**Kick-off: powered walking exoskeleton for gait training**

Rehabilitation clinics want people with weak or paralysed legs to practise walking upright. We will build a powered lower-body exoskeleton, worn over clothes and shoes and used with two forearm crutches. Clinics order one or two at a time; we expect 40 a year. One machine serves many patients, and our technician repairs it on site with hand tools. It is a premium product, though clinics do compare prices.

**Wearer**
- Up to 100 kg.
- Hip breadth 350 to 430 mm, hip to knee 390 to 450 mm, knee to ankle 395 to 455 mm. A therapist changes the fit between patients.

**Movement**
- Hip: 15° back to 120° forward, at 100°/s. Knee: straight to 115°, at 130°/s.
- Hold the wearer's leg straight out in front for a few seconds.
- Help the wearer up from a chair while he pushes on the crutches.
- Let him slide in sideways from a wheelchair.
- Stand by itself, powered, with nobody in it.

**Limits**
- 23 kg without crutches.
- Beside the hips, the hard parts may be at most 80 mm thick on each side, since the forearms pass there.
- 48 V supply, one hour's walking, batteries changed without tools.
- Half a million strides between overhauls.
- Indoor use only.

**Safety**
- The knees must not fold when power fails. One helper must then be able to sit the wearer down with both hands free.
- Fingers stay out of the joints.
- It will be tested to IEC 80601-2-78.

**Making it**
We have our own machining, sheet-metal, sewing and assembly shops. Outside firms do printing, moulding, casting, forging, welding, heat treatment, plating and circuit boards, and the usual catalogues supply bearings, motors and fasteners.

# The design

## What a 100 kg walker asks of the joints

I take one leg of the wearer as 10 kg of thigh, 4.6 kg of shank and 1.5 kg of foot. Held straight out, it loads the hip with 9.81 × (10 × 0.191 + 4.6 × 0.587 + 1.5 × 0.904) = 59 N m. With the machine's own leg I estimate 86 N m.

Rising from a chair is worse. Half the trunk and one thigh load each knee with 9.81 × (33.9 × 0.41 + 10 × 0.22) = 158 N m if he sits upright, and half the machine above the hips adds about 7 × 9.81 × 0.55 = 38 N m. Sizing four drives for that costs mass on every step, so he leans forward and pushes on the crutches, as the brief allows.

Only hips and knees get motors. Ankles are sprung, and the fit is set by hand.

## Getting a drive past the forearm

| Choice | Option | Result |
|---|---|---|
| Place of motor | On the joint's axis, with a strain-wave gear | Stator 23, end bearing and sensor about 12, gear and output bearing about 40, walls about 10: some 85 mm, over the 80 allowed |
| | **Along the limb, on a ball screw** | Housing 40 mm wide |
| Screw to joint | Screw swinging on trunnions | Motor tilts about 15° as the hip bends |
| | **Guided nut, link and crank** | Motor stays still; the housing is also the limb's structure |
| Covers | Injection moulding | A tool for each shape, for 40 to 160 pieces a year |
| | **Printed nylon** | No tools |

The hip drive reaches from its motor cap's inner screw head, 32 mm inside the drive's middle, to the fairing's cord bridge, 42 mm outside it: 74 mm.

## Torque from a 50 mm motor

The motor gives 0.54 N m rated and 1.75 peak. The screw is 12 × 3, the crank 50 mm and the link 106 mm. The effective lever varies from 33 mm in full extension to 50 mm, a ratio of 70 to 105.

| | Needed | Available |
|---|---|---|
| Hip, leg straight out | about 86 N m | 129 peak, 40 rated |
| Knee, upright in a chair | about 196 N m | 142 peak |
| Any drive, full extension | – | 109 peak, 33 rated |
| Knee at 150°/s | 2,640 rpm | 200 W / 0.54 N m = 3,540 rpm |

Peak nut force is 1.75 × 2π × 0.9 / 0.003 = 3.3 kN, against the nut's static 11 kN. In the hip's deepest bend the link leans 44°. It then carries 4.6 kN and pushes the guide sideways with 3.2 kN, against 9.5 kN static. The nut runs 15 mm off the link's pin, which leaves up to 47 N m on the guide, against 70. Two airframe bearings of 18.8 kN each carry the pivot.

A polyurethane pad ends the travel each way. One degree past full extension the crank meets an 8 mm hardened pin through both cheeks, so the knee can't be forced backward.

## One leg for many patients

The hip drives slide on the pelvis in six positions, and two M8 screws on each clamp out the play. Between the inner pivot caps that leaves 346 to 466 mm. Thigh and shank telescope through 75 mm in steps of 12.5, each with a plunger and a clamp lever. The shank strut's slot and notches lie at its sides, where fore-and-aft bending is least.

For the wheelchair, each leg swings out 45° on a latched hinge below the hip. The latch can be worked with the machine seated.

The ankle has two preloaded die springs. It stands firm up to 255 N/mm × 3.3 mm × 0.026 m = 22 N m. The empty machine's centre of mass lies about 52 mm behind the ankles, so the heel reaches 76 mm back. Each ankle then carries about 27 × 9.81 × 0.052 / 2 = 7 N m and doesn't give. But upright only 24 mm remain to the heel's edge, and a light push would tip it, so for standing empty the controller must bend its hips 30°. I estimate 14 kg above the hips, centred 140 mm behind and 180 mm over them. The bend brings the whole machine's centre 14 × (140 × 0.13 + 180 × 0.5) / 27 = 56 mm forward, over the ankles.

## When the power fails

A 2 N m brake on each knee screw engages without current. Through the smallest ratio it holds 139 N m. The hips have none, which saves two brakes; the wearer steadies his trunk on the crutches. Over free hips a weak trunk would still fold forward, so in each amplifier a relay that closes without current shorts the motor's windings; the joints then yield slowly.

Each shank has a release button in a well, with its own cell. The helper holds it, then presses again, and 10 s later the brake opens for 30 s. The delay gives him about 5 s to work the other leg's button too, and 5 s to get both hands on the wearer. The knees then open about 5 s apart; if that proves unsteady, the two releases must be linked.

## Materials and processes at 40 a year

| Pieces | Material | Process | What it asks of the shape |
|---|---|---|---|
| Housings, covers, cranks, links, brackets | 7075-T6 | Milled | Room corners of 9.5 mm radius for a long cutter |
| Torso frame | 7075-T6, 8 mm | Laser, then drilled | Flat; milled ribs on edge stiffen it |
| Telescopes, knuckles | 7075-T6 | Turned, some then milled | Round seats |
| Nut carriages | 42CrMo4 | Milled from quenched and tempered bar | No heat treatment afterwards |
| Motor housings, lugs, collars | 6061-T6 | Milled | Open bores |
| End shields, pivot caps | 6061-T6 | Turned | Holes added afterwards |
| Thigh bands; shin shells | 7075-T6; 6061-T6 | Laser, rolled | One even thickness |
| Cases, hoods, fairings, finger guards | PA12 | Laser-sintered | Thin walls, ties and hooks built in |
| Soles, sensor beds | Rubber | Laser | Flat |
| Wrap, straps, pads | Fabric, foam | Cut and sewn | Hook-and-loop laps |

Motors, screws, guides, bearings, brakes, springs, plungers, cell packs and crutches are bought.

## Fingers and cables

Each crank's sector fills most of its housing's mouth. A thin nylon visor turns on the crank, drops with it and hangs on the cover, closing most of what the sector leaves open.

A trunk cable runs to each hip and a leg cable on to the knee. The leg cable has 395 mm free over the hip; the longest thigh takes about 370. Nylon hoods cover most of the plugs.

Stop button and watchdog share one permit line. Losing it cuts motor power and sets the knee brakes; 0.1 s later the relays short the motors, so the hips don't swing freely after a stop either.

## Building it, and taking it apart on site

Rail, carriage, screw, link and crank are built on the cover and slid into the housing. Pivot bearings and shaft follow, then the motor from the top. Bearings, rotor hub and brake hub slide on the screw, so the motor comes apart with hand tools. The torso gets its case and soft goods first. Then the hip drives slide into the pelvis, the legs are pinned to them, and batteries, cables and hoods follow.

## Check against the brief

- **100 kg wearer:** to be tested. I estimate 148 MPa at the crank's root at 109 N m, so about 225 at the 166 N m of the best lever.
- **Fit:** met for the legs. Thigh 385 to 460 and shank 390 to 465 mm. At the hips the torso wrap lies between hip and drive and takes 5 + 8 + 2 + 1.5 = 16.5 mm on each side, so the widest setting leaves 466 − 2 × 16.5 = 433 mm. With 12 mm less reach on each side it would leave only 409. Clothes get 3 mm and what the foam gives: to be tried at 430 mm, and the slides need more reach if it pinches.
- **Range:** met. Hip 20° back to 120° forward; knee 0 to 130°. At 120° the hip's carriage already touches its pad, so the pad's thickness must be set on the finished drive.
- **Speed:** hip 120°/s and knee 150°/s by calculation; to be tested under load.
- **Leg held out:** torque suffices, at over twice the rated value; motor heating to be tested.
- **Rising from a chair:** to be tested. The knees alone can't lift 100 kg from an upright seat. Trunk and machine must first come (196 − 142) / (40.9 × 9.81) = 0.135 m forward, or the crutches must take the difference.
- **Sideways transfer; standing empty:** to be tested.
- **23 kg:** missed. The pieces add up to about 27 kg. I see no cheap way to save 4 kg: will the buyer accept 27?
- **80 mm at the hip:** met, 74 mm.
- **48 V, one hour:** the packs hold 2 × 48 × 4.4 = 422 Wh; consumption to be tested.
- **Battery change:** met. Each pack slides up off its rail after one latch.
- **Repair on site with hand tools:** missed in part. Motors, screw bearings and boards come out; pressed link and ankle pins and bonded leg tubes need the workshop. The technician must bring complete spare drives and feet with their tubes, which come off at the pelvis and the telescopes. Will the buyer take that as repair on site? Until he answers, this stays open.
- **Half a million strides:** at rated load the screw lasts (5.0 / 1.02)³ = 118 million turns, or nearly 4 million strides at 30 turns each. The ankle springs are rated for a million full strokes. Bush wear is to be tested. Fatigue of the cranks and leg tubes at their pin holes isn't shown, and must be worked out before release.
- **Indoor use:** met; the hoods aren't watertight.
- **Power failure:** brake, shorted motors and release to be tested with a wearer.
- **Fingers:** missed. At 135° a gap of about 10 mm would open at the hip. Its lower stop therefore ends the travel at the 120° asked for, which keeps the crank's end 50 × 15 × π / 180 = 13 mm further back. But the hip visor's notch for the link, 13 mm wide, lies open once the hip bends past 53°, and at the ankle the gap between bracket and yoke runs from 0 to 14 mm. Both need guards, which aren't in the model yet.
- **IEC 80601-2-78:** to be tested. The motor switch has no electronic trip, so a short is left to fuses and pack protection. Whether they clear it before the switch itself fails must be worked out; if not, it needs a trip.
- **Price:** not costed.

The model that follows still has the 4 kg too much. I won't release it before the buyer has accepted the weight and the repair by exchange, the finger guards are drawn, and the fatigue at the pin holes and the short at the motor switch are worked out.

design.py (build123d, millimetres) builds the pieces and their assembly, and ends with product, the parts list, where each made piece names the folder of its shop programs. Its other words: bodies: what moves as one, the first standing still; joins: how the copies of a body hold; joints: a tree, each at 0 in the pose drawn; stops: copies that meet at the end of a range; loops: pins that close a linkage; couples: gears, screws, belts and cables; followers: pushed along until they touch; springs: their two ends; order: each copy with the way it comes from, and how far; show: about six seconds of the product at work; beside: lies by the product; carries: the load of its use; yearly: how many are made in a year; spec: the ratings, loads, sizes and flows of such a product; drives: what moves each axis; tools: tool points with their payload; balances: it walks, flies, swims or balances; harnesses: wires and cables with their ends, holds and runs, cut to length. Part 1 of 5:

FILE: design.py
"""Powered hip-knee exoskeleton for gait training, with its two forearm crutches.

The wearer faces -y. Each of the four drives is a frameless motor on a ball screw, whose nut rides
on a profile rail and turns the joint through a link and a crank.
"""

from collections import defaultdict
from contextlib import contextmanager
from functools import cache
from math import asin, atan2, ceil, cos, degrees, hypot, radians, sin, sqrt, tan
from typing import NamedTuple

from build123d import *


# Skeleton
LEG_X, HIP_Z, KNEE_Z, ANKLE_Z = 212, 915, 505, 90
SHANK_X, ANKLE_X, FOOT_X = 198, 188, 114
HIP_LEAN = 20
HIP_RANGE, KNEE_RANGE, ANKLE_SWING = (-20, 120), (0, 130), 10
HIP_WIDTHS, THIGH_LENGTHS, SHANK_LENGTHS = (360, 480), (385, 460), (390, 465)
INDEX_PITCH, INDEX_STEPS, INDEX_HOLE = 12.5, 7, 5.2
WIDTH_STEPS, WIDTH_INDEX_X = 6, 141
SWING_OUT, TURN_IN, TURN_OUT, SHANK_TWIST = 45, 5, 30, 10

# Drive: origin on the pivot, x along it, y toward the screw, z up the housing
HOUSING_HALF, HOUSING_BACK, HOUSING_FRONT, HOUSING_TOP = 20, 34, 108, 202
KNEE_EAR, HIP_EAR, KNEE_CHIN, EDGE_ROUND = 27, 30, 26, 2
CLEVIS_TOP = {"knee": 63, "hip": 58}
HIP_THROAT, HIP_CHIN = (46, -21.5), -27  # the housing's underside makes way for the thigh in full extension
ROOM_HALF, ROOM_BACK, ROOM_TOP, ROOM_CORNER, WALL, WALL_END = 14.5, 41, 194, 9.5, 2.5, 68
COVER_FACE = {"knee": 114, "hip": 116}
CRANK, LINK, CRANK_START, SLIDER_Y, SCREW_Y = 50, 106, 37, 63, 78
CRANK_HALF, CRANK_HUB, CRANK_EYE = 14, 21, 9
SECTOR_HALF, SECTOR_STEP, LID_THICK, LID_REBATE = 12.5, -64, 1.5, 1.5  # a crank is narrower under its visor, from this angle on
VISOR_R, VISOR_WALL, VISOR_PLAY, VISOR_EYE, VISOR_LUG = 59.4, 1.3, 0.3, 16.5, 62.6
VISOR_ARC, LIP = {"knee": (-88, 7), "hip": (-97, -21)}, {"knee": (61.1, 6), "hip": (56.4, -23.5)}  # dropped, and the edge that it then hangs on
LINK_HALF, LINK_EYE, LINK_WAIST, FORK_HALF, LINK_PIN = 6, 8, 5, 6.2, 8
SCREW_D, SCREW_LEAD, JOURNAL_D, TAIL_D = 12, 3, 10, 8
NUT_D, NUT_SEAT, NUT_LENGTH, NUT_NOSE = 24, 16.4, 32, 8
CARRIAGE_HALF, CARRIAGE_FOOT, CARRIAGE_PLATE, BLOCK_FACE, BLOCK_GAUGE = 13.5, 7, 4.8, 95, 20
# Size 12 guides with extra-long blocks; each block sits where the link's side force cancels most of the nut's moment
BLOCK_MID, BLOCK_LENGTH, BLOCK_PITCH = {"knee": 35, "hip": 5}, 59.5, 30
RAIL, RAIL_HALF, RAIL_PITCH, LEDGE_Y = {"knee": (37, 200), "hip": (-11, 172)}, 6, 25, 63
EXTENSION_PAD, FLEXION_PAD, LEDGE_DEPTH = 12, 5, 15
STOP_PIN, STOP_LEVER, OVERRUN, CHIN_PIN, COVER_DOWEL = 8, 42.5, 1, 6, 3
DOWEL_SLIP = 0.25  # each way along the cover's slot
MOTOR_RATED, MOTOR_PEAK, EFFICIENCY = 0.54, 1.75, 0.9  # N m
PRESS, RING_PRESS = 0.02, 0.01  # seats of pins, and of bearings' outer rings, are this much under size
TAIL_SEAT = 16 - RING_PRESS  # for bearing 688, whose inner ring slides on the screw
PIVOT_D, PIVOT_SEAT, PIVOT_WIDTH, PIVOT_RACE, PIVOT_LAND = 22.23, 33.34, 7.14, 6.35, 25.8  # airframe bearing B540DD
LAND_HALF, PIVOT_FLOAT = 14.3, 0.1
CAP_D, CAP_THICK, CAP_CIRCLE, SENSOR_D = 49, 5.5, 40, 22

# Motor: on the screw's axis, heights from the pivot
BLOCK_HALF, BLOCK_REACH, BLOCK_TOP = 27.5, 36, 242
MOTOR_CAP_D, MOTOR_CAP_TOP = 60, {"knee": 360, "hip": 288}
CAP_WALL, CAP_BRIDGE, CAP_TONGUE = 2.2, 294, 42
THRUST_D, THRUST_Z, THRUST_NIP, THRUST_SHIM, RETAINER_Z, RETAINER_THICK, SPIGOT_D = 26, 205, 0.03, 0.3, 221, 4, 28
STATOR_D, STATOR_Z, STATOR_LENGTH, ROTOR_BORE, LOCKNUT_Z = 50, 231, 23, 30, 251
CAN_D, CAN_TOP, SHIELD_Z, SHIELD_TOP, RADIAL_Z, LEAD_Z = 55, 266, 257, 268, 261, 227.5
TAIL_WIDTH, TAIL_SUNK, STATOR_KEYWAY = 5, 0.5, 1
BRAKE_D, BRAKE_LENGTH, BRAKE_GAP, POST_X = 48, 28, 0.2, 19
HUB_Z, HUB_LENGTH, HUB_FLAT, HUB_SCREW_Z = SHIELD_TOP + BRAKE_LENGTH + BRAKE_GAP, 10, 3.3, 7
ENCODER_POST = {"knee": 35, "hip": 8}
ENCODER_Z = {"knee": SHIELD_TOP + BRAKE_LENGTH + ENCODER_POST["knee"], "hip": SHIELD_TOP + ENCODER_POST["hip"]}
# Hip fairing, one row a section: height, inner and outer side, front and back, and how square it is
FAIRING = [(70, -22, 26, 28, 94, 6), (99, -23, 31, 24, 104, 5), (128, -23, 35, 22, 108, 4), (157, -23, 38, 21, 110, 4), (186, -23, 38, 22, 112, 4), (215, -23, 36, 27, 113, 4), (244, -22, 33, 37, 113, 4)]
FAIRING_WALL, FAIRING_GAP = 1.8, 0.3
CORD_BRIDGE = (41.6, 66, 165)  # the step button's cord is tied to it
BOARD, PEG, BUS_PEGS = 1.6, 4.6, (-3.85, 3.85)  # a Micro-Fit socket's pegs, from its mouth and its middle

# Amplifier box: z out of its mounting face
AMP_W, AMP_L, AMP_H, AMP_FLOOR, AMP_BOARD_Z = 62, 142, 23, 2, 6.5
AMP_SOCKETS = {"J1": (-16.5, -1), "J2": (16.5, -1), "J3": (0, -1), "J4": (-10, 1), "J5": (10, 1)}  # x and end
HOOD_WALL, HOOD_END, HOOD_TONGUE = 1.6, {-1: -106, 1: 85}, {-1: 0, 1: 10}  # how far the hood at each end reaches, and the x of its screw
KNEE_AMP, HIP_AMP, TIE_BRIDGE, TIE_BAR, TIE_BAR_TOP = (2, 136), (163, 128), 30, -98, 8.2

# What each socket carries, from pin 1 on
BUS = ("CANH", "CANL", "GND", "GND", "+12V", "PERMIT", "VM", "VM", "REL")
PHASES, BRAKE_PINS = ("U", "V", "W"), ("BRAKE", "BRAKE_RETURN")
ENCODER_PINS = ("+3V3", "GND", "ENC_CS", "ENC_SCK", "ENC_MISO", "ENC_MOSI", *BRAKE_PINS)
ANGLE_PINS, FOOT_PINS = ("+3V3", "GND", "ANGLE_1", "ANGLE_2"), ("+3V3", "TOE", "HEEL")
HAND_PINS = ("+12V", "GND", "CANH", "CANL")
SHANK_PINS, LINK_PINS = (*HAND_PINS, "REL"), (*HAND_PINS, "ENABLE", "PACK_SENSE", "VM_SENSE", "STOP_SENSE", "CLAMP_SENSE")
BRAKE_SOCKET_Y = 16
BUS_HEIGHT, SMALL_HEIGHT = 4.2, 1.7  # a plug's middle over its board

# Thigh: heights from the knee, drops from the hip
HINGE_DROP, HINGE_PIN = 58, 10
LATCH_DROP, LATCH_PIN, LATCH_THREAD, LATCH_STROKE, LATCH_FACE = 18, 8, 16, 7, 20.5
TONGUE_HALF, TONGUE_END, KNUCKLE_TOP, KNUCKLE_FOOT, KNUCKLE_D = 8, 27.5, 17, 39, 46
TONGUE_FILLET, SPIGOT_FILLET = 3.5, 1.5
STUB_D, STUB_LENGTH, STUB_FILLET, BUSH_D, BUSH_LENGTH = 25, 56, 2.5, 28, 12
LOCK_DROP, LOCK_PIN, LIMIT_DROP, LIMIT_PIN = 30, 6, 39.5, 6
SPRING_COIL, SPRING_WIRE, SPRING_ROOM, SPRING_BORE = 35, 4, 13, 40.5
THIGH_D, THIGH_BORE, THIGH_HEAD_D, THIGH_RIM_D, THIGH_HEAD, THIGH_TUBE = 28, 20, 36, 47, 64, 212
SLEEVE_D, SLEEVE_Z, SLEEVE_TOP, LUG_HEIGHT, LUG_Z, SOCKET_Z, COLLAR_HEIGHT = 34, 72, 221, 28, 187, 82, 14
SLEEVE_FIT = 75  # the length of its bore that guides the tube
CUFF_CENTRE, CUFF_TILT, CUFF_HALF, CUFF_REACH, CUFF_CORNER = (102, -5, 724), 8, 72, 84, 58

# Shank: heights from the floor
NECK_DROP, SPIGOT_DROP = 100, 139
SHANK_D, STRUT_D, STRUT_BORE, SHANK_END, STRUT_LENGTH = 30, 24, 14, 215, 195
SHANK_COLLAR, GUIDE_Z, SHIN_Z, SHIN_X, SHIN_FRONT = 20, 246, 372, 102, -80
SHIN_STRAPS, STRAP_WIDTH, STRAP_THICK, TAB_WIDTH, TAB_THICK = (416, 328), 50, 4, 38, 2
SHELL_HALF, SHELL_CORNER = 68, 48
EAR_THICK, EARS = 3, {"upper": (8, 97, 70, 10), "lower": (22, 88, 45, 16)}  # turned back by an angle; length, taper and the tip's radius
SHIN_PIN, SHIN_PIN_Z = 6, 10  # above the bracket's screw
SHELL_THICK, SHIN_FOAM = 2.5, 8
BOX_HALF, BOX_FRONT, BOX_BACK, BOX_Z, BOX_HEIGHT, BOX_BOARD_X = 17, 34, 100, 250, 100, -10.5

# Ankle and foot
YOKE_HALF, YOKE_REACH, YOKE_ROOF, YOKE_SHOULDER, YOKE_TOP, YOKE_SOCKET, YOKE_BOSS = 12, 40, 14, 82, 90, 35, 16.5
BLADE_HALF, ANKLE_PIN, ANKLE_WASHER, ANKLE_PLAY, STOP_FACE = 5, 12, 1.5, 0.3, 6
ANKLE_SPRING_Y, ANKLE_COIL, ANKLE_FREE, ANKLE_PRELOAD, PLUG_D, PLUG_LENGTH = 26, 18, 50, 3.3, 20, 10
TAPPET_D, TAPPET_TIP, TAPPET_SEAT, TAPPET_HEAD, BUTTON_HEAD, BUTTON_SHANK = 10, 8.5, 20, 5, 5, 6
TOE_Y, HEEL_Y, TAB_FRONT, TAB_BACK = -238, 76, -105, YOKE_REACH  # the heel reaches far enough back for the empty frame to stand
BALL_Y, TOE_TAPER, SENSOR_EXIT = -125, 2, (62, 30)
SOLE, INSOLE, FOOT_PLATE, TREAD_PITCH = 4, 1, 6, 15
DECK = SOLE + INSOLE + FOOT_PLATE
BINDING_Y, BINDING_WIDTH, BINDING_THICK = -78, 70, 3

# Torso: x and z as in the product
FRAME_FRONT, FRAME_BACK, FRAME_TOP, SPAR_IN, SPAR_OUT = 146, 154, 1445, 53, 80
RIB_X, RIB_THICK, RIB_HEIGHT, RIB_TOP = 74, 7, 25, 1388
ARM_Z, TETHER_Z = (1108, 1235, 1372), 1433
SLIDE_Z, SLIDE_HEIGHT, SLIDE_THICK, SLIDE_LENGTH, SLIDE_CLAMP_X, LINER = 1010, 74, 21, 162, 110, 0.5
GUIDE_HALF, GUIDE_HEIGHT, GUIDE_WALL, WEB_THICK = 170, 100, 6, 12
FLANGE_THICK, FLANGE_ROW = 9, 22  # the slide's end, and its screws from the slide's middle
CASE_HALF, CASE_Z, CASE_HEIGHT, CASE_DEPTH, CASE_POST, CASE_POST_X = 70, 1245, 300, 54, 25, 58
POWER_BOARD, CONTROL_BOARD = (-92, 110, 56), (99.5, 95, 79)  # middle, length and pitch of the posts
BATTERY_X, BATTERY_Z, BATTERY_HALF, BATTERY_DEPTH, BATTERY_HEIGHT = 124, 1125, 31, 62, 278
HANDLE_X, HANDLE_D, HANDLE_REACH, HANDLE_BEND, HANDLE_TAP = 84, 12, 105, 30, 19
HAND_W, HAND_L, HAND_H, HAND_Y = 66, 130, 24, -72
PAD_Z, PAD_LENGTH, PAD_HALF, WING, WING_ANGLE, CUSHION = 1183, 434, 115, 53, 35, 15
WRAP_Z, WRAP_HEIGHT, WRAP_HALF, WRAP_FRONT, WRAP_CORNER, WRAP_STRAPS = 1017, 290, 169, -133, 100, (1108, 954)
WRAP_END, WRAP_LAP, WRAP_FOAM, WRAP_WING, WING_X, HEM = 30, 50, 8, 5, 165, 14  # the panel laps so many degrees round each wing
SHOULDER_THICK, WRAP_THICK, WEBBING = 5, 2, 1.5

# Crutch: origin in the middle of the sole, z up the shaft, the grip toward +x
CRUTCH_LENGTH, CRUTCH_COLLARS, CRUTCH_TUBES, CRUTCH_LAP = 940, (410, 590), (20, 23, 26), 70
TIP_D, TIP_EDGE, TIP_WAIST, TIP_TOP = 54, 1.5, 30, 78
FOREARM_D, FOREARM_LENGTH, ARM_CUFF_D, ARM_CUFF_Z = 20, 272, 102, 255

X, Y, Z = Vector(1, 0, 0), Vector(0, 1, 0), Vector(0, 0, 1)
PITCH = {2.5: 0.45, 3: 0.5, 4: 0.7, 5: 0.8, 6: 1, 8: 1.25, 12: 1.75}
CLEAR = {3: 3.4, 4: 4.5, 5: 5.5, 6: 6.6, 8: 9}
CUT, KEEP = Mode.SUBTRACT, Mode.INTERSECT


def polar(r, angle):
    return r * cos(radians(angle)), r * sin(radians(angle))


def slider_height(crank_angle):
    y, z = polar(CRANK, crank_angle)
    return z + sqrt(LINK**2 - (SLIDER_Y - y) ** 2)


CRANK_AT = {"knee": CRANK_START + KNEE_RANGE[0], "hip": CRANK_START + HIP_RANGE[0]}
LOWEST = {"knee": round(slider_height(CRANK_AT["knee"] - KNEE_RANGE[1]), 1), "hip": round(slider_height(CRANK_AT["hip"] - HIP_RANGE[1]), 1)}
LEDGE = {kind: low - CARRIAGE_FOOT - FLEXION_PAD for kind, low in LOWEST.items()}
FLANK = CRANK_START + 90 - degrees(asin((CRANK_HUB - CRANK_EYE) / CRANK))  # where the crank's upper flank looks in full extension
LEAN = {"knee": 0, "hip": HIP_LEAN}
VISOR_DROP = {kind: SECTOR_STEP + lean - VISOR_ARC[kind][0] for kind, lean in LEAN.items()}
RING_PROUD = LAND_HALF + PIVOT_WIDTH - HOUSING_HALF
LEAST_RATIO = (slider_height(CRANK_START + 0.5) - slider_height(CRANK_START - 0.5)) * 360 / SCREW_LEAD  # 70 in full extension; 105 at best
WIDTH_RANGE = [w / 2 + HOUSING_HALF - LEG_X for w in HIP_WIDTHS]
THIGH_RANGE = [n - (HIP_Z - KNEE_Z) for n in THIGH_LENGTHS]
SHANK_RANGE = [n - (KNEE_Z - ANKLE_Z) for n in SHANK_LENGTHS]
THIGH_TOP = HIP_Z - HINGE_DROP - KNUCKLE_FOOT
STRUT_Z = ANKLE_Z + YOKE_TOP - YOKE_SOCKET
ANKLE_SPRING = ANKLE_FREE - ANKLE_PRELOAD


# ---------------------------------------------------------------- sketches and features


class Round(NamedTuple):
    """A circle that an outline wraps round, anticlockwise."""

    x: float
    y: float
    r: float


def arc_corners(x, y, r, start, end):
    """An anticlockwise arc as rounded corners."""
    count = ceil((end - start) / 100)
    step = (end - start) / count
    spots = [polar(r / cos(radians(step / 2)), start + (k + 0.5) * step) for k in range(count)]
    return [(x + u, y + v, r) for u, v in spots]


def corners(points):
    def normal(a, b):
        ra, rb = (p.r if isinstance(p, Round) else 0 for p in (a, b))
        return degrees(atan2(b[1] - a[1], b[0] - a[0]) - asin((rb - ra) / hypot(b[0] - a[0], b[1] - a[1]))) - 90

    out = []
    for k, p in enumerate(points):
        if isinstance(p, Round):
            start = normal(points[k - 1], p)
            out += arc_corners(*p, start, start + (normal(p, points[(k + 1) % len(points)]) - start) % 360)
        else:
            out.append((*p, 0)[:3])
    return out


def path(points, closed=True):
    """Lines (a, b) and arcs (a, middle, b) through corners (x, y) or (x, y, radius)."""
    points, turns = corners(points), []
    for k, (x, y, r) in enumerate(points):
        here = Vector(x, y)
        if not r:
            turns.append((here,))
            continue
        back, on = ((Vector(*points[(k + i) % len(points)][:2]) - here).normalized() for i in (-1, 1))
        half = radians(back.get_angle(on)) / 2
        turns.append((here + back * r / tan(half), here + (back + on).normalized() * (r / sin(half) - r), here + on * r / tan(half)))
    pieces = []
    for turn, following in zip(turns, turns[1:] + turns[:closed]):
        if len(turn) == 3:
            pieces.append(turn)
        if (following[0] - turn[-1]).length > 1e-6:
            pieces.append((turn[-1], following[0]))
    return pieces


def sketch(plane, pieces):
    with BuildSketch(plane) as face:
        with BuildLine():
            for piece in pieces:
                Line(*piece) if len(piece) == 2 else ThreePointArc(*piece)
        make_face()
    return face.sketch


def oblong(x0, x1, y0, y1, r=0):
    return [(x0, y0, r), (x1, y0, r), (x1, y1, r), (x0, y1, r)]


def centred(w, h, r=0, x=0, y=0):
    return oblong(x - w / 2, x + w / 2, y - h / 2, y + h / 2, r)


def symmetric(half):
    """The right half of an outline, from the bottom up, and its mirror image."""
    return half + [(-p[0], *p[1:]) for p in half[::-1]]


def hexagon(flats):
    return [polar(flats / sqrt(3), 60 * k) for k in range(6)]


def plane_at(axis, start, end):
    return {"x": Plane.YZ.offset(start), "y": Plane.XZ.offset(-end), "z": Plane.XY.offset(start)}[axis]


def pad(axis, outline, start, end, mode=Mode.ADD):
    """Extrudes an outline along an axis; it is drawn in (y, z), (x, z) or (x, y)."""
    plane = plane_at(axis, *sorted((start, end)))
    extrude(sketch(plane, path(outline)), abs(end - start), dir=plane.z_dir, mode=mode)


def boss(axis, d, start, end, at=(0, 0), mode=Mode.ADD):
    with BuildSketch(plane_at(axis, *sorted((start, end)))) as face:
        with Locations(at):
            Circle(d / 2)
    extrude(face.sketch, abs(end - start), mode=mode)


def spin(outer, inner=(), plane=Plane.XY, mode=Mode.ADD):
    """Revolves about z; outer and inner are (diameter, z) or (diameter, z, radius), both with z rising."""
    inner = list(inner) or [(0, outer[0][1]), (0, outer[-1][1])]
    section = Plane(plane.origin, plane.x_dir, -plane.y_dir)
    revolve(sketch(section, path([(d / 2, *rest) for d, *rest in [*outer, *inner[::-1]]])), Axis(plane.origin, plane.z_dir), mode=mode)


def barrel(d, start, end, edge=0.4):
    """A diameter with both edges broken; a negative edge for a bore."""
    return [(d - 2 * edge, start), (d, start + abs(edge)), (d, end - abs(edge)), (d - 2 * edge, end)]


def plain(d, start, end):
    return [(d, start), (d, end)]


class Bore(NamedTuple):
    at: Vector
    along: Vector
    d: float
    depth: float
    kind: str = "drill"  # or tap, ream, bore
    blind: bool = False
    sink: float = 0  # the mouth's diameter, at 90 degrees
    seat: tuple = (0, 0)  # counterbore: diameter, depth
    pitch: float = 0

    @property
    def core(self):
        """Diameter and depth of the drilled hole."""
        d = {"drill": self.d, "tap": self.d - self.pitch + 0.01, "ream": self.d - (0.2 if self.d < 13 else 0.5), "bore": self.d - 0.5}[self.kind]
        return round(d, 1), self.depth + (3 * self.pitch + (self.kind == "ream")) * self.blind


def drilled(d, at, along, depth, blind=False):
    return Bore(Vector(at), along, d, depth, blind=blind)


def clearance(m, at, along, depth, sunk=0):
    return Bore(Vector(at), along, CLEAR[m], depth, seat=({3: 6.5, 4: 8, 5: 9.5, 6: 11}[m], sunk) if sunk else (0, 0))


def countersunk(m, at, along, depth):
    return Bore(Vector(at), along, CLEAR[m], depth, sink=2.24 * m + 0.2)  # ISO 10642


def tapped(m, at, along, depth, blind=True, pitch=0):
    return Bore(Vector(at), along, m, depth, "tap", blind, pitch=pitch or PITCH[m])


def reamed(d, at, along, depth, blind=False):
    return Bore(Vector(at), along, d, depth, "ream" if d < 21 else "bore", blind, d + 0.8)


def behind(bores, m, skip, depth, blind=True):
    """Tapped holes in line with clearance holes, starting skip further on."""
    return [tapped(m, b.at + b.along * skip, b.along, depth, blind) for b in bores]


def moved(place, bores):
    return [b._replace(at=spot(place, b.at), along=heading(place, b.along)) for b in bores]


def spot(place, at):
    return (place * Pos(Vector(at))).position


def heading(place, way):
    return spot(place, way) - place.position


def holes(bores):
    """Cuts holes in the part that is being built."""
    tools = []
    for b in bores:
        mouth = [(b.sink, -0.5), (b.sink, 0), (b.d, (b.sink - b.d) / 2)] if b.sink else [(b.d, -0.5)]
        if b.seat[0]:
            mouth = [(b.seat[0], -0.5), b.seat, (b.d, b.seat[1])]
        core, deep = b.core
        point = [(core, b.depth), (core, deep), (0, deep + 0.3 * core)] if b.blind and b.kind != "bore" else []
        with BuildPart(mode=Mode.PRIVATE) as tool:
            spin([*mouth, (b.d, b.depth), *point], plane=Plane(b.at, z_dir=b.along))
        tools.append(tool.part)
    if tools:
        add(tools, mode=CUT)


def finish(piece, bores=(), **features):
    """Drills a piece, and keeps its features with it for the programs."""
    features.setdefault("blank", piece.part)
    holes(bores)
    part = piece.part
    vars(part).update(features, bores=list(bores))
    return part


def round_sides(piece, half, r, where=lambda middle: True):
    """Rounds the outer edges of the two faces at x = +-half."""
    blank, rims = piece.part, []
    for way in (1, -1):
        faces = [f for f in piece.faces().filter_by(Axis.X) if abs(f.center().X - way * half) < 1e-3]
        rims.append((X * way, r, [e for f in faces for e in f.outer_wire().edges() if where(e @ 0.5)]))
    fillet([e for _, _, edges in rims for e in edges], r)
    return {"blank": blank, "rims": rims}


def other_hand(part):
    with BuildPart() as piece:
        mirror(part, Plane.YZ)
    return finish(piece, twin=part)


def band(points, thick, width, tip=0):
    """A bent strip of even thickness along a line in (x, y), its width along z, its ends rounded by tip."""
    line = path(points, closed=False)

    def beside(piece, by):
        edge = Edge.make_line(*piece) if len(piece) == 2 else Edge.make_three_point_arc(*piece)
        return tuple(p + Z.cross(edge % (k / (len(piece) - 1))) * by for k, p in enumerate(piece))

    left, right = ([beside(piece, by) for piece in line] for by in (thick / 2, -thick / 2))
    ends = [(left[0][0], right[0][0]), (left[-1][-1], right[-1][-1])]
    strip = extrude(sketch(Plane.XY.offset(-width / 2), left + right + ends), width, dir=Z, mode=Mode.PRIVATE).solid()
    if tip:
        tips = [end + Z * z for end in (line[0][0], line[-1][-1]) for z in (-width / 2, width / 2)]
        strip = strip.fillet(tip, [e for e in strip.edges() if any((e.center() - t).length < 1e-3 for t in tips)])
    add(strip)
    return {"line": line, "thick": thick, "width": width, "tip": tip}


def run_out(x, y, r, angle, tail):
    """The end of a strip that comes along +x, follows the rounded corner (x, y, r) for an angle, and runs on straight."""
    bend = r * tan(radians(angle / 2))
    u, v = polar(bend + tail, angle)
    return [(x - r + bend, y, r), (x - r + bend + u, y + v)]


# ---------------------------------------------------------------- drive


def cover_screws(kind):
    heights = {"knee": (38, 89, 140, 191), "hip": (-16, 36, 88, 140, 192)}[kind]
    return [clearance(3, (x, COVER_FACE[kind] - 3.2, z), -Y, COVER_FACE[kind] - 3.2 - HOUSING_FRONT) for x in (-17.2, 17.2) for z in heights]


def rail_screws(kind):
    low, high = RAIL[kind]
    gaps = (high - low - 20) // RAIL_PITCH
    return [countersunk(4, (0, COVER_FACE[kind], (low + high) / 2 + (k - gaps / 2) * RAIL_PITCH), -Y, COVER_FACE[kind] - HOUSING_FRONT) for k in range(gaps + 1)]


def block_screws(kind):
    return [clearance(3, (x * BLOCK_GAUGE / 2, BLOCK_FACE - CARRIAGE_PLATE, BLOCK_MID[kind] + z * BLOCK_PITCH / 2), Y, CARRIAGE_PLATE) for x in (-1, 1) for z in (-1, 1)]


def cover_dowels(kind):
    return [Vector(17.2, HOUSING_FRONT, {"knee": 32, "hip": -22.5}[kind]), Vector(-17.2, HOUSING_FRONT, HOUSING_TOP - 4)]


def cross_pins(kind):
    """The crank meets the stop pin just past full extension; the chin pin carries the flexion pad's load into the cheeks."""
    stop = Vector(*polar(CRANK_HUB + STOP_PIN / 2, FLANK + OVERRUN)) + Vector(*polar(STOP_LEVER, FLANK + OVERRUN - 90))
    return {STOP_PIN: (stop.X, stop.Y), CHIN_PIN: (LEDGE_Y + 6, LEDGE[kind] - 7)}


def cap_place(way):
    return Plane((way * HOUSING_HALF, 0, 0), Y, X * way).location


CAP_SCREWS = [countersunk(3, (*polar(CAP_CIRCLE / 2, a), CAP_THICK), -Z, CAP_THICK) for a in (0, 120, 240)]
MOTOR_BOLTS = [(x, y) for x in (-15, 15) for y in (-12, 12)]
RETAINER_SCREWS = [clearance(4, (x, y, RETAINER_THICK), -Z, RETAINER_THICK) for x, y in MOTOR_BOLTS]
SHIELD_SCREWS = [Bore(Vector(0, way * CAN_D / 2, RADIAL_Z), -Y * way, CLEAR[3], 3, sink=7.3) for way in (1, -1)]
MOTOR_CAP_SCREWS = [clearance(3, (way * MOTOR_CAP_D / 2, 0, RADIAL_Z), -X * way, 3) for way in (1, -1)]
LUG_SCREWS = [countersunk(5, (x, ROOM_BACK, LUG_Z - 8), -Y, ROOM_BACK - HOUSING_BACK) for x in (-7.5, 7.5)]
SOCKET_SCREWS = [countersunk(5, (x, ROOM_BACK, SOCKET_Z + 7), -Y, ROOM_BACK - HOUSING_BACK) for x in (-7.5, 7.5)]
BRACKET_SCREWS = [clearance(5, (x, COVER_FACE["hip"] + 8, z), -Y, 8) for x, z in ((-10, 62), (10, 62), (0, 186), (10, 186))]
STATOR_SCREW = tapped(4, (0, -BLOCK_REACH, STATOR_Z + 6.5), Y, BLOCK_REACH - STATOR_D / 2 + 0.5, False)
HIP_CLIP = (62, 36)
FAIRING_SCREWS = [clearance(3, (HOUSING_HALF + 23, SCREW_Y, z), -X, 23, 20) for z in (88, 188)]


def housing(kind, outline, thin_back, bores):
    ribs = sorted({screw.at.Z for screw in cover_screws(kind)})
    with BuildPart() as piece:
        pad("x", outline, -HOUSING_HALF, HOUSING_HALF)
        pad("y", symmetric([(ROOM_HALF, -50), (ROOM_HALF, ROOM_TOP, ROOM_CORNER)]), ROOM_BACK, HOUSING_FRONT, CUT)
        for low, high in zip(ribs, ribs[1:]):
            pad("y", oblong(WALL - HOUSING_HALF, HOUSING_HALF - WALL, low + 1.5, min(high - 1.5, ROOM_TOP - 9), ROOM_CORNER), ROOM_BACK, HOUSING_FRONT, CUT)  # bays between the ribs
        pad("y", oblong(-ROOM_HALF, ROOM_HALF, *thin_back, ROOM_CORNER), HOUSING_BACK + WALL, ROOM_BACK, CUT)
        if RAIL[kind][1] > ROOM_TOP:
            pad("y", oblong(-ROOM_HALF, ROOM_HALF, ROOM_TOP - ROOM_CORNER, HOUSING_TOP), BLOCK_FACE - 0.5, HOUSING_FRONT, CUT)  # the block's way through the roof
        pad("y", symmetric([(ROOM_HALF, -50), (ROOM_HALF, WALL_END, ROOM_CORNER)]), -50, ROOM_BACK, CUT)  # clevis
        pad("z", symmetric([(6.5, SCREW_Y - 6.5, 6.5), (6.5, HOUSING_FRONT)]), ROOM_TOP - 1, HOUSING_TOP, CUT)  # the screw's way in
        boss("z", SPIGOT_D + 0.2, HOUSING_TOP - 2.2, HOUSING_TOP, (0, SCREW_Y), CUT)
        rounded = round_sides(piece, HOUSING_HALF, EDGE_ROUND, lambda m: m.Y < HOUSING_FRONT - 0.1 and m.Z < HOUSING_TOP - 0.1)
        seats = [reamed(PIVOT_SEAT + 0.01, (HOUSING_HALF, 0, 0), -X, 2 * HOUSING_HALF)]  # H7: the rings slide in
        pins = [reamed(d - PRESS, (HOUSING_HALF, *at), -X, 2 * HOUSING_HALF) for d, at in cross_pins(kind).items()]
        pins += [reamed(COVER_DOWEL - PRESS, at, -Y, 6, True) for at in cover_dowels(kind)]
        caps = [b for way in (1, -1) for b in behind(moved(cap_place(way), CAP_SCREWS), 3, CAP_THICK, HOUSING_HALF - ROOM_HALF, False)]
        motor = [tapped(4, (x, SCREW_Y + y, HOUSING_TOP), -Z, 8.1) for x, y in MOTOR_BOLTS]
        return finish(piece, seats + pins + caps + motor + bores, **rounded)


def make_knee_housing():
    outline = [(HOUSING_FRONT, KNEE_CHIN), (HOUSING_FRONT, HOUSING_TOP), (HOUSING_BACK, HOUSING_TOP), (HOUSING_BACK, CLEVIS_TOP["knee"], 12), Round(0, 0, KNEE_EAR)]
    return housing("knee", outline, (SOCKET_Z + 15, LUG_Z - 16), behind(cover_screws("knee"), 3, 2.8, 8.5) + LUG_SCREWS + SOCKET_SCREWS)


def make_hip_housing():
    outline = [(*HIP_THROAT, 12), (LIP["hip"][0], HIP_CHIN, 6), (HOUSING_FRONT, -HIP_EAR), (HOUSING_FRONT, HOUSING_TOP), (HOUSING_BACK, HOUSING_TOP), (HOUSING_BACK, CLEVIS_TOP["hip"], 18), Round(0, 0, HIP_EAR)]
    fixings = [(4, HIP_CLIP), *((3, (s.at.Y, s.at.Z)) for s in FAIRING_SCREWS)]
    clips = [tapped(m, (way * HOUSING_HALF, *at), -X * way, HOUSING_HALF - ROOM_HALF, False) for way in (1, -1) for m, at in fixings]
    return housing("hip", outline, (WALL_END + 6, ROOM_TOP), behind(cover_screws("hip"), 3, 4.8, 8.5) + clips)


def cover(kind, bottom, chin, bores=(), hollow=()):
    """Closes the housing, and carries the rail, the lower stop and the lip that the visor hangs on."""
    face = COVER_FACE[kind]
    with BuildPart() as piece:
        pad("x", [(HOUSING_FRONT, bottom), (face, bottom + 3, 5), (face, HOUSING_TOP), (HOUSING_FRONT, HOUSING_TOP)], -HOUSING_HALF, HOUSING_HALF)
        pad("x", chin, 0.2 - ROOM_HALF, ROOM_HALF - 0.2)
        if hollow:
            pad("x", hollow, -ROOM_HALF, ROOM_HALF, CUT)
        for screw in (rail_screws(kind)[0], rail_screws(kind)[-1]):
            pad("x", [(HOUSING_FRONT - y, screw.at.Z + z, r) for z, y, r in symmetric([(16, -1, 0), (16, 0, 0), (13, 0, 6), (9, 2, 0)])], RAIL_HALF, RAIL_HALF + 4)  # shoulders that the rail is set against
        for screw in cover_screws(kind):
            pad("y", centred(13, 6.6, 3.3, screw.at.X + 3.2 * (1 if screw.at.X > 0 else -1), screw.at.Z), screw.at.Y, face, CUT)
        dowel, slot = (reamed(COVER_DOWEL + 0.02, at + Y * (face - HOUSING_FRONT), -Y, face - HOUSING_FRONT)._replace(sink=0) for at in cover_dowels(kind))
        pad("y", [Round(slot.at.X, slot.at.Z + way * DOWEL_SLIP, slot.d / 2) for way in (-1, 1)], HOUSING_FRONT, face, CUT)  # the upper dowel only clocks the cover
        chin_pin = drilled(CHIN_PIN + 0.1, (ROOM_HALF, *cross_pins(kind)[CHIN_PIN]), -X, 2 * ROOM_HALF)
        return finish(piece, [*cover_screws(kind), *rail_screws(kind), dowel, chin_pin, *bores], slots=[(slot, Z * DOWEL_SLIP)])


def make_knee_cover():
    ledge, (y, z) = LEDGE["knee"], LIP["knee"]
    chin = [(LEDGE_Y, z), (y, z), (y, 1.7), (HOUSING_FRONT, KNEE_CHIN), (HOUSING_FRONT + 1, 30), (HOUSING_FRONT + 1, 39), (HOUSING_FRONT, 39), (HOUSING_FRONT, 33, 6), (LEDGE_Y + LEDGE_DEPTH + 3, ledge, 8), (LEDGE_Y, ledge)]
    return cover("knee", KNEE_CHIN, chin)


def make_hip_cover():
    ledge, well, (y, z) = LEDGE["hip"], RAIL["hip"][0] - 6, LIP["hip"]
    chin = [(LEDGE_Y, z), (y, z), (y, HIP_CHIN), (HOUSING_FRONT, -HIP_EAR), (HOUSING_FRONT, -22), (HOUSING_FRONT + 1, -22), (HOUSING_FRONT + 1, 8), (HOUSING_FRONT, 8),
            (HOUSING_FRONT, well, 6), (88, well, 6), (LEDGE_Y + LEDGE_DEPTH, ledge), (LEDGE_Y, ledge)]
    hollow = [(LEDGE_Y + 3, HIP_CHIN + 2.5, 3), (HOUSING_FRONT - 3, 3 - HIP_EAR, 3), (HOUSING_FRONT - 3, well - 3, 3), (85, well - 3, 8), (78, ledge - 14, 3), (LEDGE_Y + 3, ledge - 14, 3)]
    last = BRACKET_SCREWS[-1]
    either_hand = [*BRACKET_SCREWS, last._replace(at=last.at - X * 2 * last.at.X)]
    return cover("hip", -HIP_EAR, chin, behind(either_hand, 5, 8, COVER_FACE["hip"] - HOUSING_FRONT, False), hollow)


def carriage(kind):
    back, plate, foot = SLIDER_Y - CRANK_EYE, BLOCK_FACE - CARRIAGE_PLATE, -CARRIAGE_FOOT
    low, top = (BLOCK_MID[kind] + way * (BLOCK_PITCH / 2 + 4.5) for way in (-1, 1))
    heel = {"knee": [(SCREW_Y - 2, foot, 6), (BLOCK_FACE, 7)], "hip": [(plate, foot), (plate, low), (BLOCK_FACE, low)]}[kind]
    with BuildPart() as piece:
        pad("x", [(back, foot, CARRIAGE_FOOT), *heel, (BLOCK_FACE, top), (plate, top), (plate, NUT_SEAT), (back, NUT_SEAT)], -CARRIAGE_HALF, CARRIAGE_HALF)
        pad("x", oblong(back - 1, BLOCK_FACE + 1, -20, NUT_SEAT - NUT_NOSE), -FORK_HALF, FORK_HALF, CUT)
        pin = reamed(LINK_PIN - PRESS, (CARRIAGE_HALF, SLIDER_Y, 0), -X, 2 * CARRIAGE_HALF)
        return finish(piece, [pin, tapped(20, (0, SCREW_Y, NUT_SEAT), -Z, NUT_SEAT - foot, False, pitch=1), *block_screws(kind)])


def make_knee_carriage():
    return carriage("knee")


def make_hip_carriage():
    return carriage("hip")


def make_link():
    flank = lambda way: [(way * LINK_WAIST, 16, 20), (way * LINK_WAIST, LINK - 16, 20)][::way]
    with BuildPart() as piece:
        pad("x", [Round(0, 0, LINK_EYE), *flank(1), Round(0, LINK, LINK_EYE), *flank(-1)], -LINK_HALF, LINK_HALF)
        return finish(piece, [reamed(LINK_PIN + 2, (LINK_HALF, 0, z), -X, 2 * LINK_HALF) for z in (0, LINK)])


def crank_bores(pin):
    return [reamed(PIVOT_D + 0.01, (LAND_HALF, 0, 0), -X, 2 * LAND_HALF), reamed(LINK_PIN - PRESS, (SECTOR_HALF, *pin), -X, 2 * SECTOR_HALF)]


def visor_room(way):
    """Thins one side of a crank."""
    hub = CRANK_HUB + 1
    pad("x", [(*polar(hub, SECTOR_STEP), 1), polar(90, SECTOR_STEP), (90, 0), (60, 60), (-40, 60), (-40, -hub), (0, -hub, hub)], way * SECTOR_HALF, way * (CRANK_HALF + 1), CUT)


def crank_pocket(grow, start, end, mode=Mode.ADD):
    outline = [(-8, -19, 8), (-6, -52, 8), (27, -49, 40), (54, -18, 40), (52, 16, 8), (19, 14, 8), (16, -14, 14)]
    pocket = sketch(Plane.XY, path(outline))
    with BuildSketch(Plane.YZ.offset(start)) as face:
        add(pocket)
        if grow:
            offset(amount=grow)
    extrude(face.sketch, end - start, dir=X, mode=mode)


def shin_pin_hole(x, z, depth):
    """For the spring pin through the shin bracket, the shank tube and the crank's spigot."""
    return drilled(SHIN_PIN, (x, 0, z + SHIN_PIN_Z), X, depth)


@cache
def make_left_knee_crank():
    """The head of the shank: a hollow sector that fills the mouth of the housing, and a neck cranked toward the leg."""
    rim, pin, inward = CRANK + CRANK_EYE, polar(CRANK, CRANK_START), LEG_X - SHANK_X
    outline = [(-CRANK_HALF, -NECK_DROP), (CRANK_HALF, -NECK_DROP), (CRANK_HALF, (CRANK_HALF * cos(radians(66)) - rim) / sin(radians(66)), 8),
               *arc_corners(0, 0, rim, -66, CRANK_START), *arc_corners(*pin, CRANK_EYE, CRANK_START, FLANK), *arc_corners(0, 0, CRANK_HUB, FLANK, 190),
               (-CRANK_HALF, (CRANK_HALF * cos(radians(10)) - CRANK_HUB) / sin(radians(10)), 40)]
    with BuildPart() as piece:
        pad("x", outline, -CRANK_HALF, CRANK_HALF + inward)
        neck = lambda foot, head: [(foot + inward, -NECK_DROP), (foot + inward, 6 - NECK_DROP, 12), (head, -rim - 6, 12), (head, 50)]
        pad("y", neck(CRANK_HALF, SECTOR_HALF) + neck(-CRANK_HALF, -CRANK_HALF)[::-1], -30, 70, KEEP)
        visor_room(-1)
        boss("x", PIVOT_LAND, -LAND_HALF, LAND_HALF)
        boss("z", STRUT_D - 0.1, -SPIGOT_DROP, -NECK_DROP, (inward, 0))
        pad("x", oblong(-30, 70, CRANK_HUB + 0.5, 50), -FORK_HALF, FORK_HALF, CUT)
        crank_pocket(0, 4 - CRANK_HALF, SECTOR_HALF, CUT)
        crank_pocket(LID_REBATE, SECTOR_HALF - LID_THICK, SECTOR_HALF, CUT)
        blank = piece.part
        fillet(piece.edges().filter_by(GeomType.CIRCLE).filter_by_position(Axis.Z, -NECK_DROP - 0.1, 0.1 - NECK_DROP), SPIGOT_FILLET)
        spigot = [tapped(5, (inward, -STRUT_D / 2, SHIN_Z - KNEE_Z), Y, STRUT_D, False), drilled(12, (inward, 0, -SPIGOT_DROP), Z, 28, True)]  # solid at its root
        spigot.append(shin_pin_hole(inward - STRUT_D / 2, SHIN_Z - KNEE_Z, STRUT_D))
        return finish(piece, crank_bores(pin) + spigot, blank=blank)


def make_crank_lid():
    """Lies flush in the knee crank's side, so that no edge of the pocket passes the cheek.."""
    with BuildPart() as piece:
        crank_pocket(LID_REBATE - 0.2, -LID_THICK / 2, LID_THICK / 2)
        return finish(piece)


def make_right_knee_crank():
    return other_hand(make_left_knee_crank())


FORK_NORMAL = CRANK_AT["hip"] - HIP_LEAN + 60  # the floor of the hip crank's fork


def make_hip_crank():
    """Its sector fills the mouth of the housing against fingers, and its tongue is the fixed half of the swing-out hinge."""
    at, rim, shoulder, end = CRANK_AT["hip"] - HIP_LEAN, CRANK + CRANK_EYE, KNUCKLE_TOP - HINGE_DROP, -HINGE_DROP - TONGUE_END
    pin, flank, heel = polar(CRANK, at), FLANK - CRANK_START + at, degrees(asin(shoulder / rim))
    outline = [(-CRANK_HUB, shoulder), polar(rim, heel), *arc_corners(0, 0, rim, heel, at), *arc_corners(*pin, CRANK_EYE, at, flank), *arc_corners(0, 0, CRANK_HUB, flank, 180)]
    floor = lambda along, up: tuple(a + b for a, b in zip(polar(up, FORK_NORMAL), polar(along, FORK_NORMAL - 90)))
    with BuildPart() as piece:
        pad("x", oblong(-TONGUE_HALF, TONGUE_HALF, end - 1, shoulder), -CRANK_HALF, CRANK_HALF)
        boss("y", 2 * TONGUE_END, -20, 20, (0, -HINGE_DROP), KEEP)
        pad("x", outline, -CRANK_HALF, CRANK_HALF)
        fillet([e for e in piece.edges().filter_by(Axis.X) if hypot(abs(e.center().Y) - TONGUE_HALF, e.center().Z - shoulder) < 0.1], TONGUE_FILLET)
        for way in (1, -1):
            visor_room(way)
        boss("x", PIVOT_LAND, -LAND_HALF, LAND_HALF)
        pad("x", [floor(-40, 16), floor(80, 16), floor(80, 60), floor(-40, 60)], -FORK_HALF, FORK_HALF, CUT)
        hinge = [reamed(d, (0, -TONGUE_HALF, -HINGE_DROP - drop), Y, 2 * TONGUE_HALF) for d, drop in ((HINGE_PIN + 2, 0), (LATCH_PIN, LATCH_DROP))]
        lightening = [drilled(12, (0, *floor(along, 16)), -Vector(0, *polar(1, FORK_NORMAL)), depth, True) for along, depth in ((24, 26), (39, 30))]
        return finish(piece, crank_bores(pin) + hinge + lightening)


def visor(kind):
    """A hood that turns on the crank's lands. As the joint bends its weight takes it out with the crank, until its lug hangs on the cover:
    there it shuts the mouth that the sector leaves open. The crank's step lifts it back.."""
    (low, high), lip, inside = VISOR_ARC[kind], LIP[kind][1], SECTOR_HALF + VISOR_PLAY
    rim, half = VISOR_R + VISOR_WALL, inside + VISOR_WALL
    with BuildPart() as piece:
        pad("x", [(0, 0), polar(rim, low), *arc_corners(0, 0, rim, low, high), polar(rim, high)], -half, half)
        pad("x", [*((sqrt(r**2 - lip**2), lip) for r in (VISOR_R - 1, VISOR_LUG)), polar(VISOR_LUG, high), polar(VISOR_R - 1, high)], -half, half)
        boss("x", 2 * VISOR_EYE, -half, half)
        boss("x", 2 * VISOR_R, -inside, inside, mode=CUT)
        boss("x", PIVOT_LAND + VISOR_PLAY, -half, half, mode=CUT)
        if kind == "hip":  # longer than the sector: it is notched for the link, and the link's pin goes in through it
            pin = CRANK_AT[kind] - VISOR_DROP[kind]
            pad("x", [(0, 0), polar(70, pin - 2.5), polar(70, high + 1)], -LINK_HALF - 0.6, LINK_HALF + 0.6, CUT)
            boss("x", LINK_PIN + 0.5, -half, half, polar(CRANK, pin), CUT)
            stop = Vector(*cross_pins(kind)[STOP_PIN]).rotate(Axis.Z, HIP_RANGE[0] - OVERRUN - VISOR_DROP[kind])
            boss("x", STOP_PIN + 1, -half, half, (stop.X, stop.Y), CUT)
        return finish(piece)


def make_knee_visor():
    return visor("knee")


def make_hip_visor():
    return visor("hip")


def make_extension_pad():  # lies in the housing's roof, round the screw, and meets the ball nut on both sides of it
    with BuildPart() as piece:
        pad("y", symmetric([(ROOM_HALF - 0.03, -EXTENSION_PAD), (ROOM_HALF - 0.03, 0, ROOM_CORNER)]), -NUT_D / 2 - 4, NUT_D / 2 - 0.5)
        pad("z", symmetric([(6.5, -6.5, 6.5), (6.5, NUT_D)]), -EXTENSION_PAD, 0, CUT)
        return finish(piece)


def make_flexion_pad():  # meets the carriage on both sides of the link
    with BuildPart() as piece:
        pad("z", symmetric([(LINK_HALF + 0.5, LINK_EYE, 2), (LINK_HALF + 0.5, 0), (CARRIAGE_HALF + 0.5, 0), (CARRIAGE_HALF + 0.5, LEDGE_DEPTH)]), 0, FLEXION_PAD)
        return finish(piece)


def make_finger_guard():
    """Closes the top of the clevis, between its cheeks."""
    with BuildPart() as piece:
        pad("z", symmetric([(ROOM_HALF - 0.13, 19), (ROOM_HALF - 0.13, 62, ROOM_CORNER)]), -4.5, -0.5)
        return finish(piece)


def guard_place(kind):
    ear = {"knee": KNEE_EAR, "hip": HIP_EAR}[kind]
    outward = degrees(atan2(CLEVIS_TOP[kind], HOUSING_BACK) - asin(ear / hypot(CLEVIS_TOP[kind], HOUSING_BACK))) + 90
    return Plane((0, *polar(ear, outward)), X, (0, *polar(1, outward))).location


SHAFT_LENGTH = round(2 * (LAND_HALF + PIVOT_WIDTH) - 0.5, 1)


def make_joint_shaft():
    outer = [(PIVOT_D - 1.2, -SHAFT_LENGTH), (PIVOT_D - 0.01, 1 - SHAFT_LENGTH), (PIVOT_D - 0.01, 0), (PIVOT_LAND, 0), (PIVOT_LAND, 1.2), (PIVOT_LAND - 0.6, 1.5)]
    with BuildPart() as piece:
        spin(outer)
        boss("z", 6.1, -0.5, 1.5, mode=CUT)  # magnet
        return finish(piece, [tapped(6, (0, 0, -SHAFT_LENGTH), Z, 16)._replace(sink=8)], outer=outer, recess=(6.1, 2))


def make_shaft_washer():
    outer = barrel(PIVOT_LAND, 0, 3.2, 0.3)
    with BuildPart() as piece:
        spin(outer)
        return finish(piece, [Bore(Vector(0, 0, 3.2), -Z, 8, 3.2, sink=13.5)], outer=outer)


def pivot_cap(centre):
    """Keeps the bearing's outer ring in the cheek, with end play, so that no screw loads the balls."""
    proud = round(RING_PROUD - (PIVOT_WIDTH - PIVOT_RACE) / 2 + PIVOT_FLOAT, 2)
    outer = [(CAP_D - 0.6, 0), (CAP_D, 0.3), (CAP_D, CAP_THICK - 0.6), (CAP_D - 1.2, CAP_THICK), (32, CAP_THICK), (29, CAP_THICK + 1.5)]
    inner = [(PIVOT_SEAT + 0.7, 0), (PIVOT_SEAT + 0.1, 0.3), (PIVOT_SEAT + 0.1, proud), (29.5, proud), (29.5, 5.2), (centre, 5.2), (centre, CAP_THICK + 1.5)]
    with BuildPart() as piece:
        spin(outer, inner)
        return finish(piece, CAP_SCREWS, outer=outer, inner=inner)


def make_pivot_cap():
    return pivot_cap(0)


def make_sensor_cap():
    return pivot_cap(SENSOR_D)


def block_side(grow=0):
    half, reach = BLOCK_HALF + 0.5 + grow, BLOCK_REACH + grow
    return [(x, y, 4 + grow) for x, y in ((14 + grow / 2, -reach), (half, -22 - grow / 2), (half, 22 + grow / 2), (14 + grow / 2, reach))]

def make_motor_housing():
    """The retainer is screwed down onto its floor; a shim under the thrust bearings leaves them just the nip that holds them."""
    floor = RETAINER_Z - THRUST_NIP
    with BuildPart() as piece:
        pad("z", symmetric(block_side()), HOUSING_TOP, BLOCK_TOP)
        boss("z", CAN_D, BLOCK_TOP, CAN_TOP)
        boss("z", SPIGOT_D, HOUSING_TOP - 2, HOUSING_TOP)
        boss("z", STATOR_D - 1.5, floor, CAN_TOP, mode=CUT)
        boss("z", 20, HOUSING_TOP - 2, floor, mode=CUT)
        for way in (1, -1):
            pad("z", centred(35, 17, 7.5, 0, way * 25), HOUSING_TOP, floor - 2.5, CUT)
            pad("y", [(way * (HOUSING_HALF + out), HOUSING_TOP + up) for out, up in ((0, 0), (10, 0), (10, 12))][::way], -BLOCK_REACH, BLOCK_REACH, CUT)  # blends into the narrower housing
        pad("y", centred(15, 8.5, 2.6, 0, LEAD_Z), -BLOCK_REACH, -20, CUT)  # passes the motor's MR30 plug
        seats = [reamed(STATOR_D, (0, 0, CAN_TOP), -Z, CAN_TOP - STATOR_Z, True), reamed(THRUST_D + 0.01, (0, 0, floor), -Z, floor - THRUST_Z + THRUST_SHIM, True)]  # H7: both slide in
        bolts = [clearance(4, (x, y, HOUSING_TOP), Z, floor - HOUSING_TOP) for x, y in MOTOR_BOLTS]
        cap = [clearance(3, (way * CAN_D / 2, 0, RADIAL_Z), -X * way, 3) for way in (1, -1)]
        lightening = [drilled(7, (x, y, floor - 2.5), Z, 19, True) for x in (-12.5, 12.5) for y in (-28.5, 28.5)]
        return finish(piece, seats + bolts + cap + lightening + SHIELD_SCREWS + [STATOR_SCREW])


def make_bearing_retainer():
    outer, inner = barrel(STATOR_D - 2, 0, RETAINER_THICK, 0.3), barrel(22, 0, RETAINER_THICK, -0.3)
    with BuildPart() as piece:
        spin(outer, inner)
        return finish(piece, RETAINER_SCREWS, outer=outer, inner=inner)


KEY, KEY_LENGTH, KEY_Z, KEY_TOP = 3, 12, 240, 6.4  # DIN 6885


def make_rotor_hub():
    seat = STATOR_Z + 3
    outer = [(14.4, RETAINER_Z), (16, RETAINER_Z + 0.8), (16, seat - 2), (32, seat - 2), (32, seat), (ROTOR_BORE - 0.05, seat), (ROTOR_BORE - 0.05, LOCKNUT_Z - 0.5), (ROTOR_BORE - 1, LOCKNUT_Z)]
    inner = barrel(JOURNAL_D, RETAINER_Z, LOCKNUT_Z, -0.3)
    with BuildPart() as piece:
        spin(outer, inner)
        pad("z", oblong(0, KEY_TOP, -KEY / 2, KEY / 2), RETAINER_Z, LOCKNUT_Z, CUT)
        spanner = [drilled(4, (*polar(11.2, a), LOCKNUT_Z), -Z, LOCKNUT_Z - seat + 2) for a in range(30, 360, 60)]  # a pin spanner holds it against the locknut, and draws it off
        return finish(piece, spanner, outer=outer, inner=inner)


def make_end_shield():  # its skirt keeps the stator on its shoulder
    skirt, seat = STATOR_Z + STATOR_LENGTH, SHIELD_TOP - TAIL_WIDTH - TAIL_SUNK
    outer = [(STATOR_D - 1, skirt), (STATOR_D - 0.03, skirt + 0.5), (STATOR_D - 0.03, CAN_TOP), (CAN_D, CAN_TOP), (CAN_D, SHIELD_TOP - 0.5), (CAN_D - 1, SHIELD_TOP)]
    inner = [(46, skirt), (46, SHIELD_Z), (28, SHIELD_Z), (28, seat - 1.5), (13, seat - 1.5), (13, seat), (TAIL_SEAT, seat), (TAIL_SEAT, SHIELD_TOP - 0.4), (TAIL_SEAT + 0.8, SHIELD_TOP)]
    with BuildPart() as piece:
        spin(outer, inner)
        radial = [tapped(3, (*polar(STATOR_D / 2, a), RADIAL_Z), -Vector(*polar(1, a)), 7) for a in range(0, 360, 90)]
        axial = [tapped(3, (*polar(POST_X, a), SHIELD_TOP), -Z, SHIELD_TOP - SHIELD_Z, False) for a in range(45, 360, 90)]
        vents = [drilled(7, (*polar(POST_X, 22.5 + a), SHIELD_TOP), -Z, SHIELD_TOP - SHIELD_Z) for a in range(0, 360, 45)]
        return finish(piece, radial + axial + vents, outer=outer, inner=inner)


def motor_cap(kind, crown, room):
    """A shell between two profiles, each from the wall up to the axis."""
    for r, profile, mode in ((MOTOR_CAP_D / 2, crown, Mode.ADD), (MOTOR_CAP_D / 2 - CAP_WALL, room, CUT)):
        revolve(sketch(Plane.XZ, path([(0, BLOCK_TOP), (r, BLOCK_TOP), *profile])), Axis.Z, mode=mode)
    pad("y", centred(17, 8, 1.5, 0, ENCODER_Z[kind] - 2.5), -MOTOR_CAP_D, -15, CUT)  # the encoder's plug


def seam(r, z, deep=0.7):
    return [(r, z - deep), (r - deep, z), (r, z + deep)]


def make_knee_motor_cap():
    top, r = MOTOR_CAP_TOP["knee"], MOTOR_CAP_D / 2
    crown = [*seam(r, top - 56.3), (r, top - 52, 4), (27.5, top - 46, 4), *seam(27.3, top - 37), (27, top - 22, 12), (19, top - 8, 4), (14, top - 8), (14, top, 1.5), (3.5, top), (3.5, top - 1.5), (0, top - 1.5)]
    room = [(r - CAP_WALL, top - 53, 2), (25.3, top - 47, 2), (24.8, top - 22.5, 10), (17.7, top - 10.2, 2), (11.8, top - 10.2), (11.8, top - 3.7), (0, top - 3.7)]
    with BuildPart() as piece:
        motor_cap("knee", crown, room)
        pad("z", oblong(-5, 5, -r - 3.5, 1 - r, 0.9), CAP_BRIDGE - 5, CAP_BRIDGE + 5)  # the encoder's lead is tied to it
        pad("x", oblong(-r - 1.7, -r - 0.1, CAP_BRIDGE - 2.2, CAP_BRIDGE + 2.2), -6, 6, CUT)
        return finish(piece, MOTOR_CAP_SCREWS)


def make_hip_motor_cap():
    top, r, under = MOTOR_CAP_TOP["hip"], MOTOR_CAP_D / 2, ENCODER_Z["hip"] - 6.5
    with BuildPart() as piece:
        crown = [*seam(r, top - 36), (r, top - 21, 14), (26.3, top - 9, 8), (20, top - 2, 10), (0, top)]
        motor_cap("hip", crown, [(r - CAP_WALL, top - 20.5), (24.3, top - 9.8, 6), (19, top - 4.1, 8), (0, top - CAP_WALL)])
        tongue = [(1 - r, under - 8), (1 - r, under), (-CAP_TONGUE - 4, under), (-CAP_TONGUE - 4, under - 4.5), (-CAP_TONGUE - 2, under - 4.5), (-CAP_TONGUE - 2, under - 3), (2 - CAP_TONGUE, under - 3)]
        pad("x", tongue, -3, 3)  # the encoder's lead is tied to it
        return finish(piece, MOTOR_CAP_SCREWS)


def fairing_section(z, x0, x1, y0, y1, power, inset=0):
    """Between an ellipse, of power 2, and a rectangle."""
    rays = [polar(1, a) for a in range(0, 360, 15)]
    rim = [(u / size, v / size) for u, v in rays for size in [(abs(u) ** power + abs(v) ** power) ** (1 / power)]]
    points = [Vector((x0 + x1) / 2 + u * ((x1 - x0) / 2 - inset), (y0 + y1) / 2 + v * ((y1 - y0) / 2 - inset), z) for u, v in rim]
    return Face(Wire([Edge.make_spline(points[12:] + points[:12], periodic=True, parameters=list(range(len(rim) + 1)))]))


@cache
def make_left_hip_fairing():
    """Swells round the front and the outer side of the hip drive, where the forearm passes, and draws in again to the motor's cap."""
    side, front, low = HOUSING_HALF + FAIRING_GAP, HOUSING_BACK - FAIRING_GAP, FAIRING[0][0]
    with BuildPart() as room:
        loft([fairing_section(*row, FAIRING_WALL) for row in FAIRING])
        pad("z", centred(300, 300), low + FAIRING_WALL, BLOCK_TOP + FAIRING_GAP, KEEP)
        for screw in FAIRING_SCREWS:
            boss("x", 10, 0, screw.at.X, (screw.at.Y, screw.at.Z), CUT)
    with BuildPart() as piece:
        loft([fairing_section(*row) for row in FAIRING])
        add(room.part, mode=CUT)
        pad("z", oblong(-50, side, front, 150, EDGE_ROUND + FAIRING_GAP), 0, HOUSING_TOP + FAIRING_GAP, CUT)
        block = [(x, SCREW_Y + y, r) for x, y, r in block_side(FAIRING_GAP)]
        pad("z", [*block, (-50, block[-1][1]), (-50, block[0][1])], HOUSING_TOP - FAIRING_GAP, BLOCK_TOP + FAIRING_GAP, CUT)
        pad("z", [Round(x, SCREW_Y, MOTOR_CAP_D / 2 + FAIRING_GAP) for x in (0, -50)], BLOCK_TOP, CAN_TOP, CUT)
        pad("z", oblong(-50, side, SCREW_Y, 150), 0, CAN_TOP, CUT)
        for screw in FAIRING_SCREWS:
            boss("x", 9, HOUSING_HALF, side + 1, (screw.at.Y, screw.at.Z))
        x, y, z = CORD_BRIDGE
        pad("z", oblong(x - 4.5, x, y - 5, y + 5, 0.9), z - 5, z + 5)
        pad("y", oblong(x - 3.3, x - 1.6, z - 2.2, z + 2.2), y - 6, y + 6, CUT)
        return finish(piece, FAIRING_SCREWS)


def make_right_hip_fairing():
    return other_hand(make_left_hip_fairing())


ENCODER_D = 46
ENCODER_SCREWS = [drilled(3.2, (*polar(POST_X, a), 0), Z, BOARD) for a in (45, 225)]


def make_encoder_board():
    with BuildPart() as piece:
        boss("z", ENCODER_D, 0, BOARD)
        return finish(piece, ENCODER_SCREWS)


AMP_POSTS = [(x, y) for x in (-22.5, 22.5) for y in (-40, 40)]
AMP_SCREWS = [clearance(3, (x, y, AMP_H), -Z, AMP_H - AMP_BOARD_Z - BOARD, 10) for x, y in AMP_POSTS]
HOOD_SCREWS = {end: [drilled(3.2, (x, end * (AMP_L / 2 - 5), AMP_H), -Z, 2)] for end, x in HOOD_TONGUE.items()}
AMP_ON_LUGS = [clearance(4, (x, y, AMP_FLOOR), -Z, AMP_FLOOR) for x in (-24, 24) for y in (-57, 57)]
AMP_ON_BRACKET = [clearance(4, (0, y, AMP_FLOOR), -Z, AMP_FLOOR) for y in (-40, 40)]
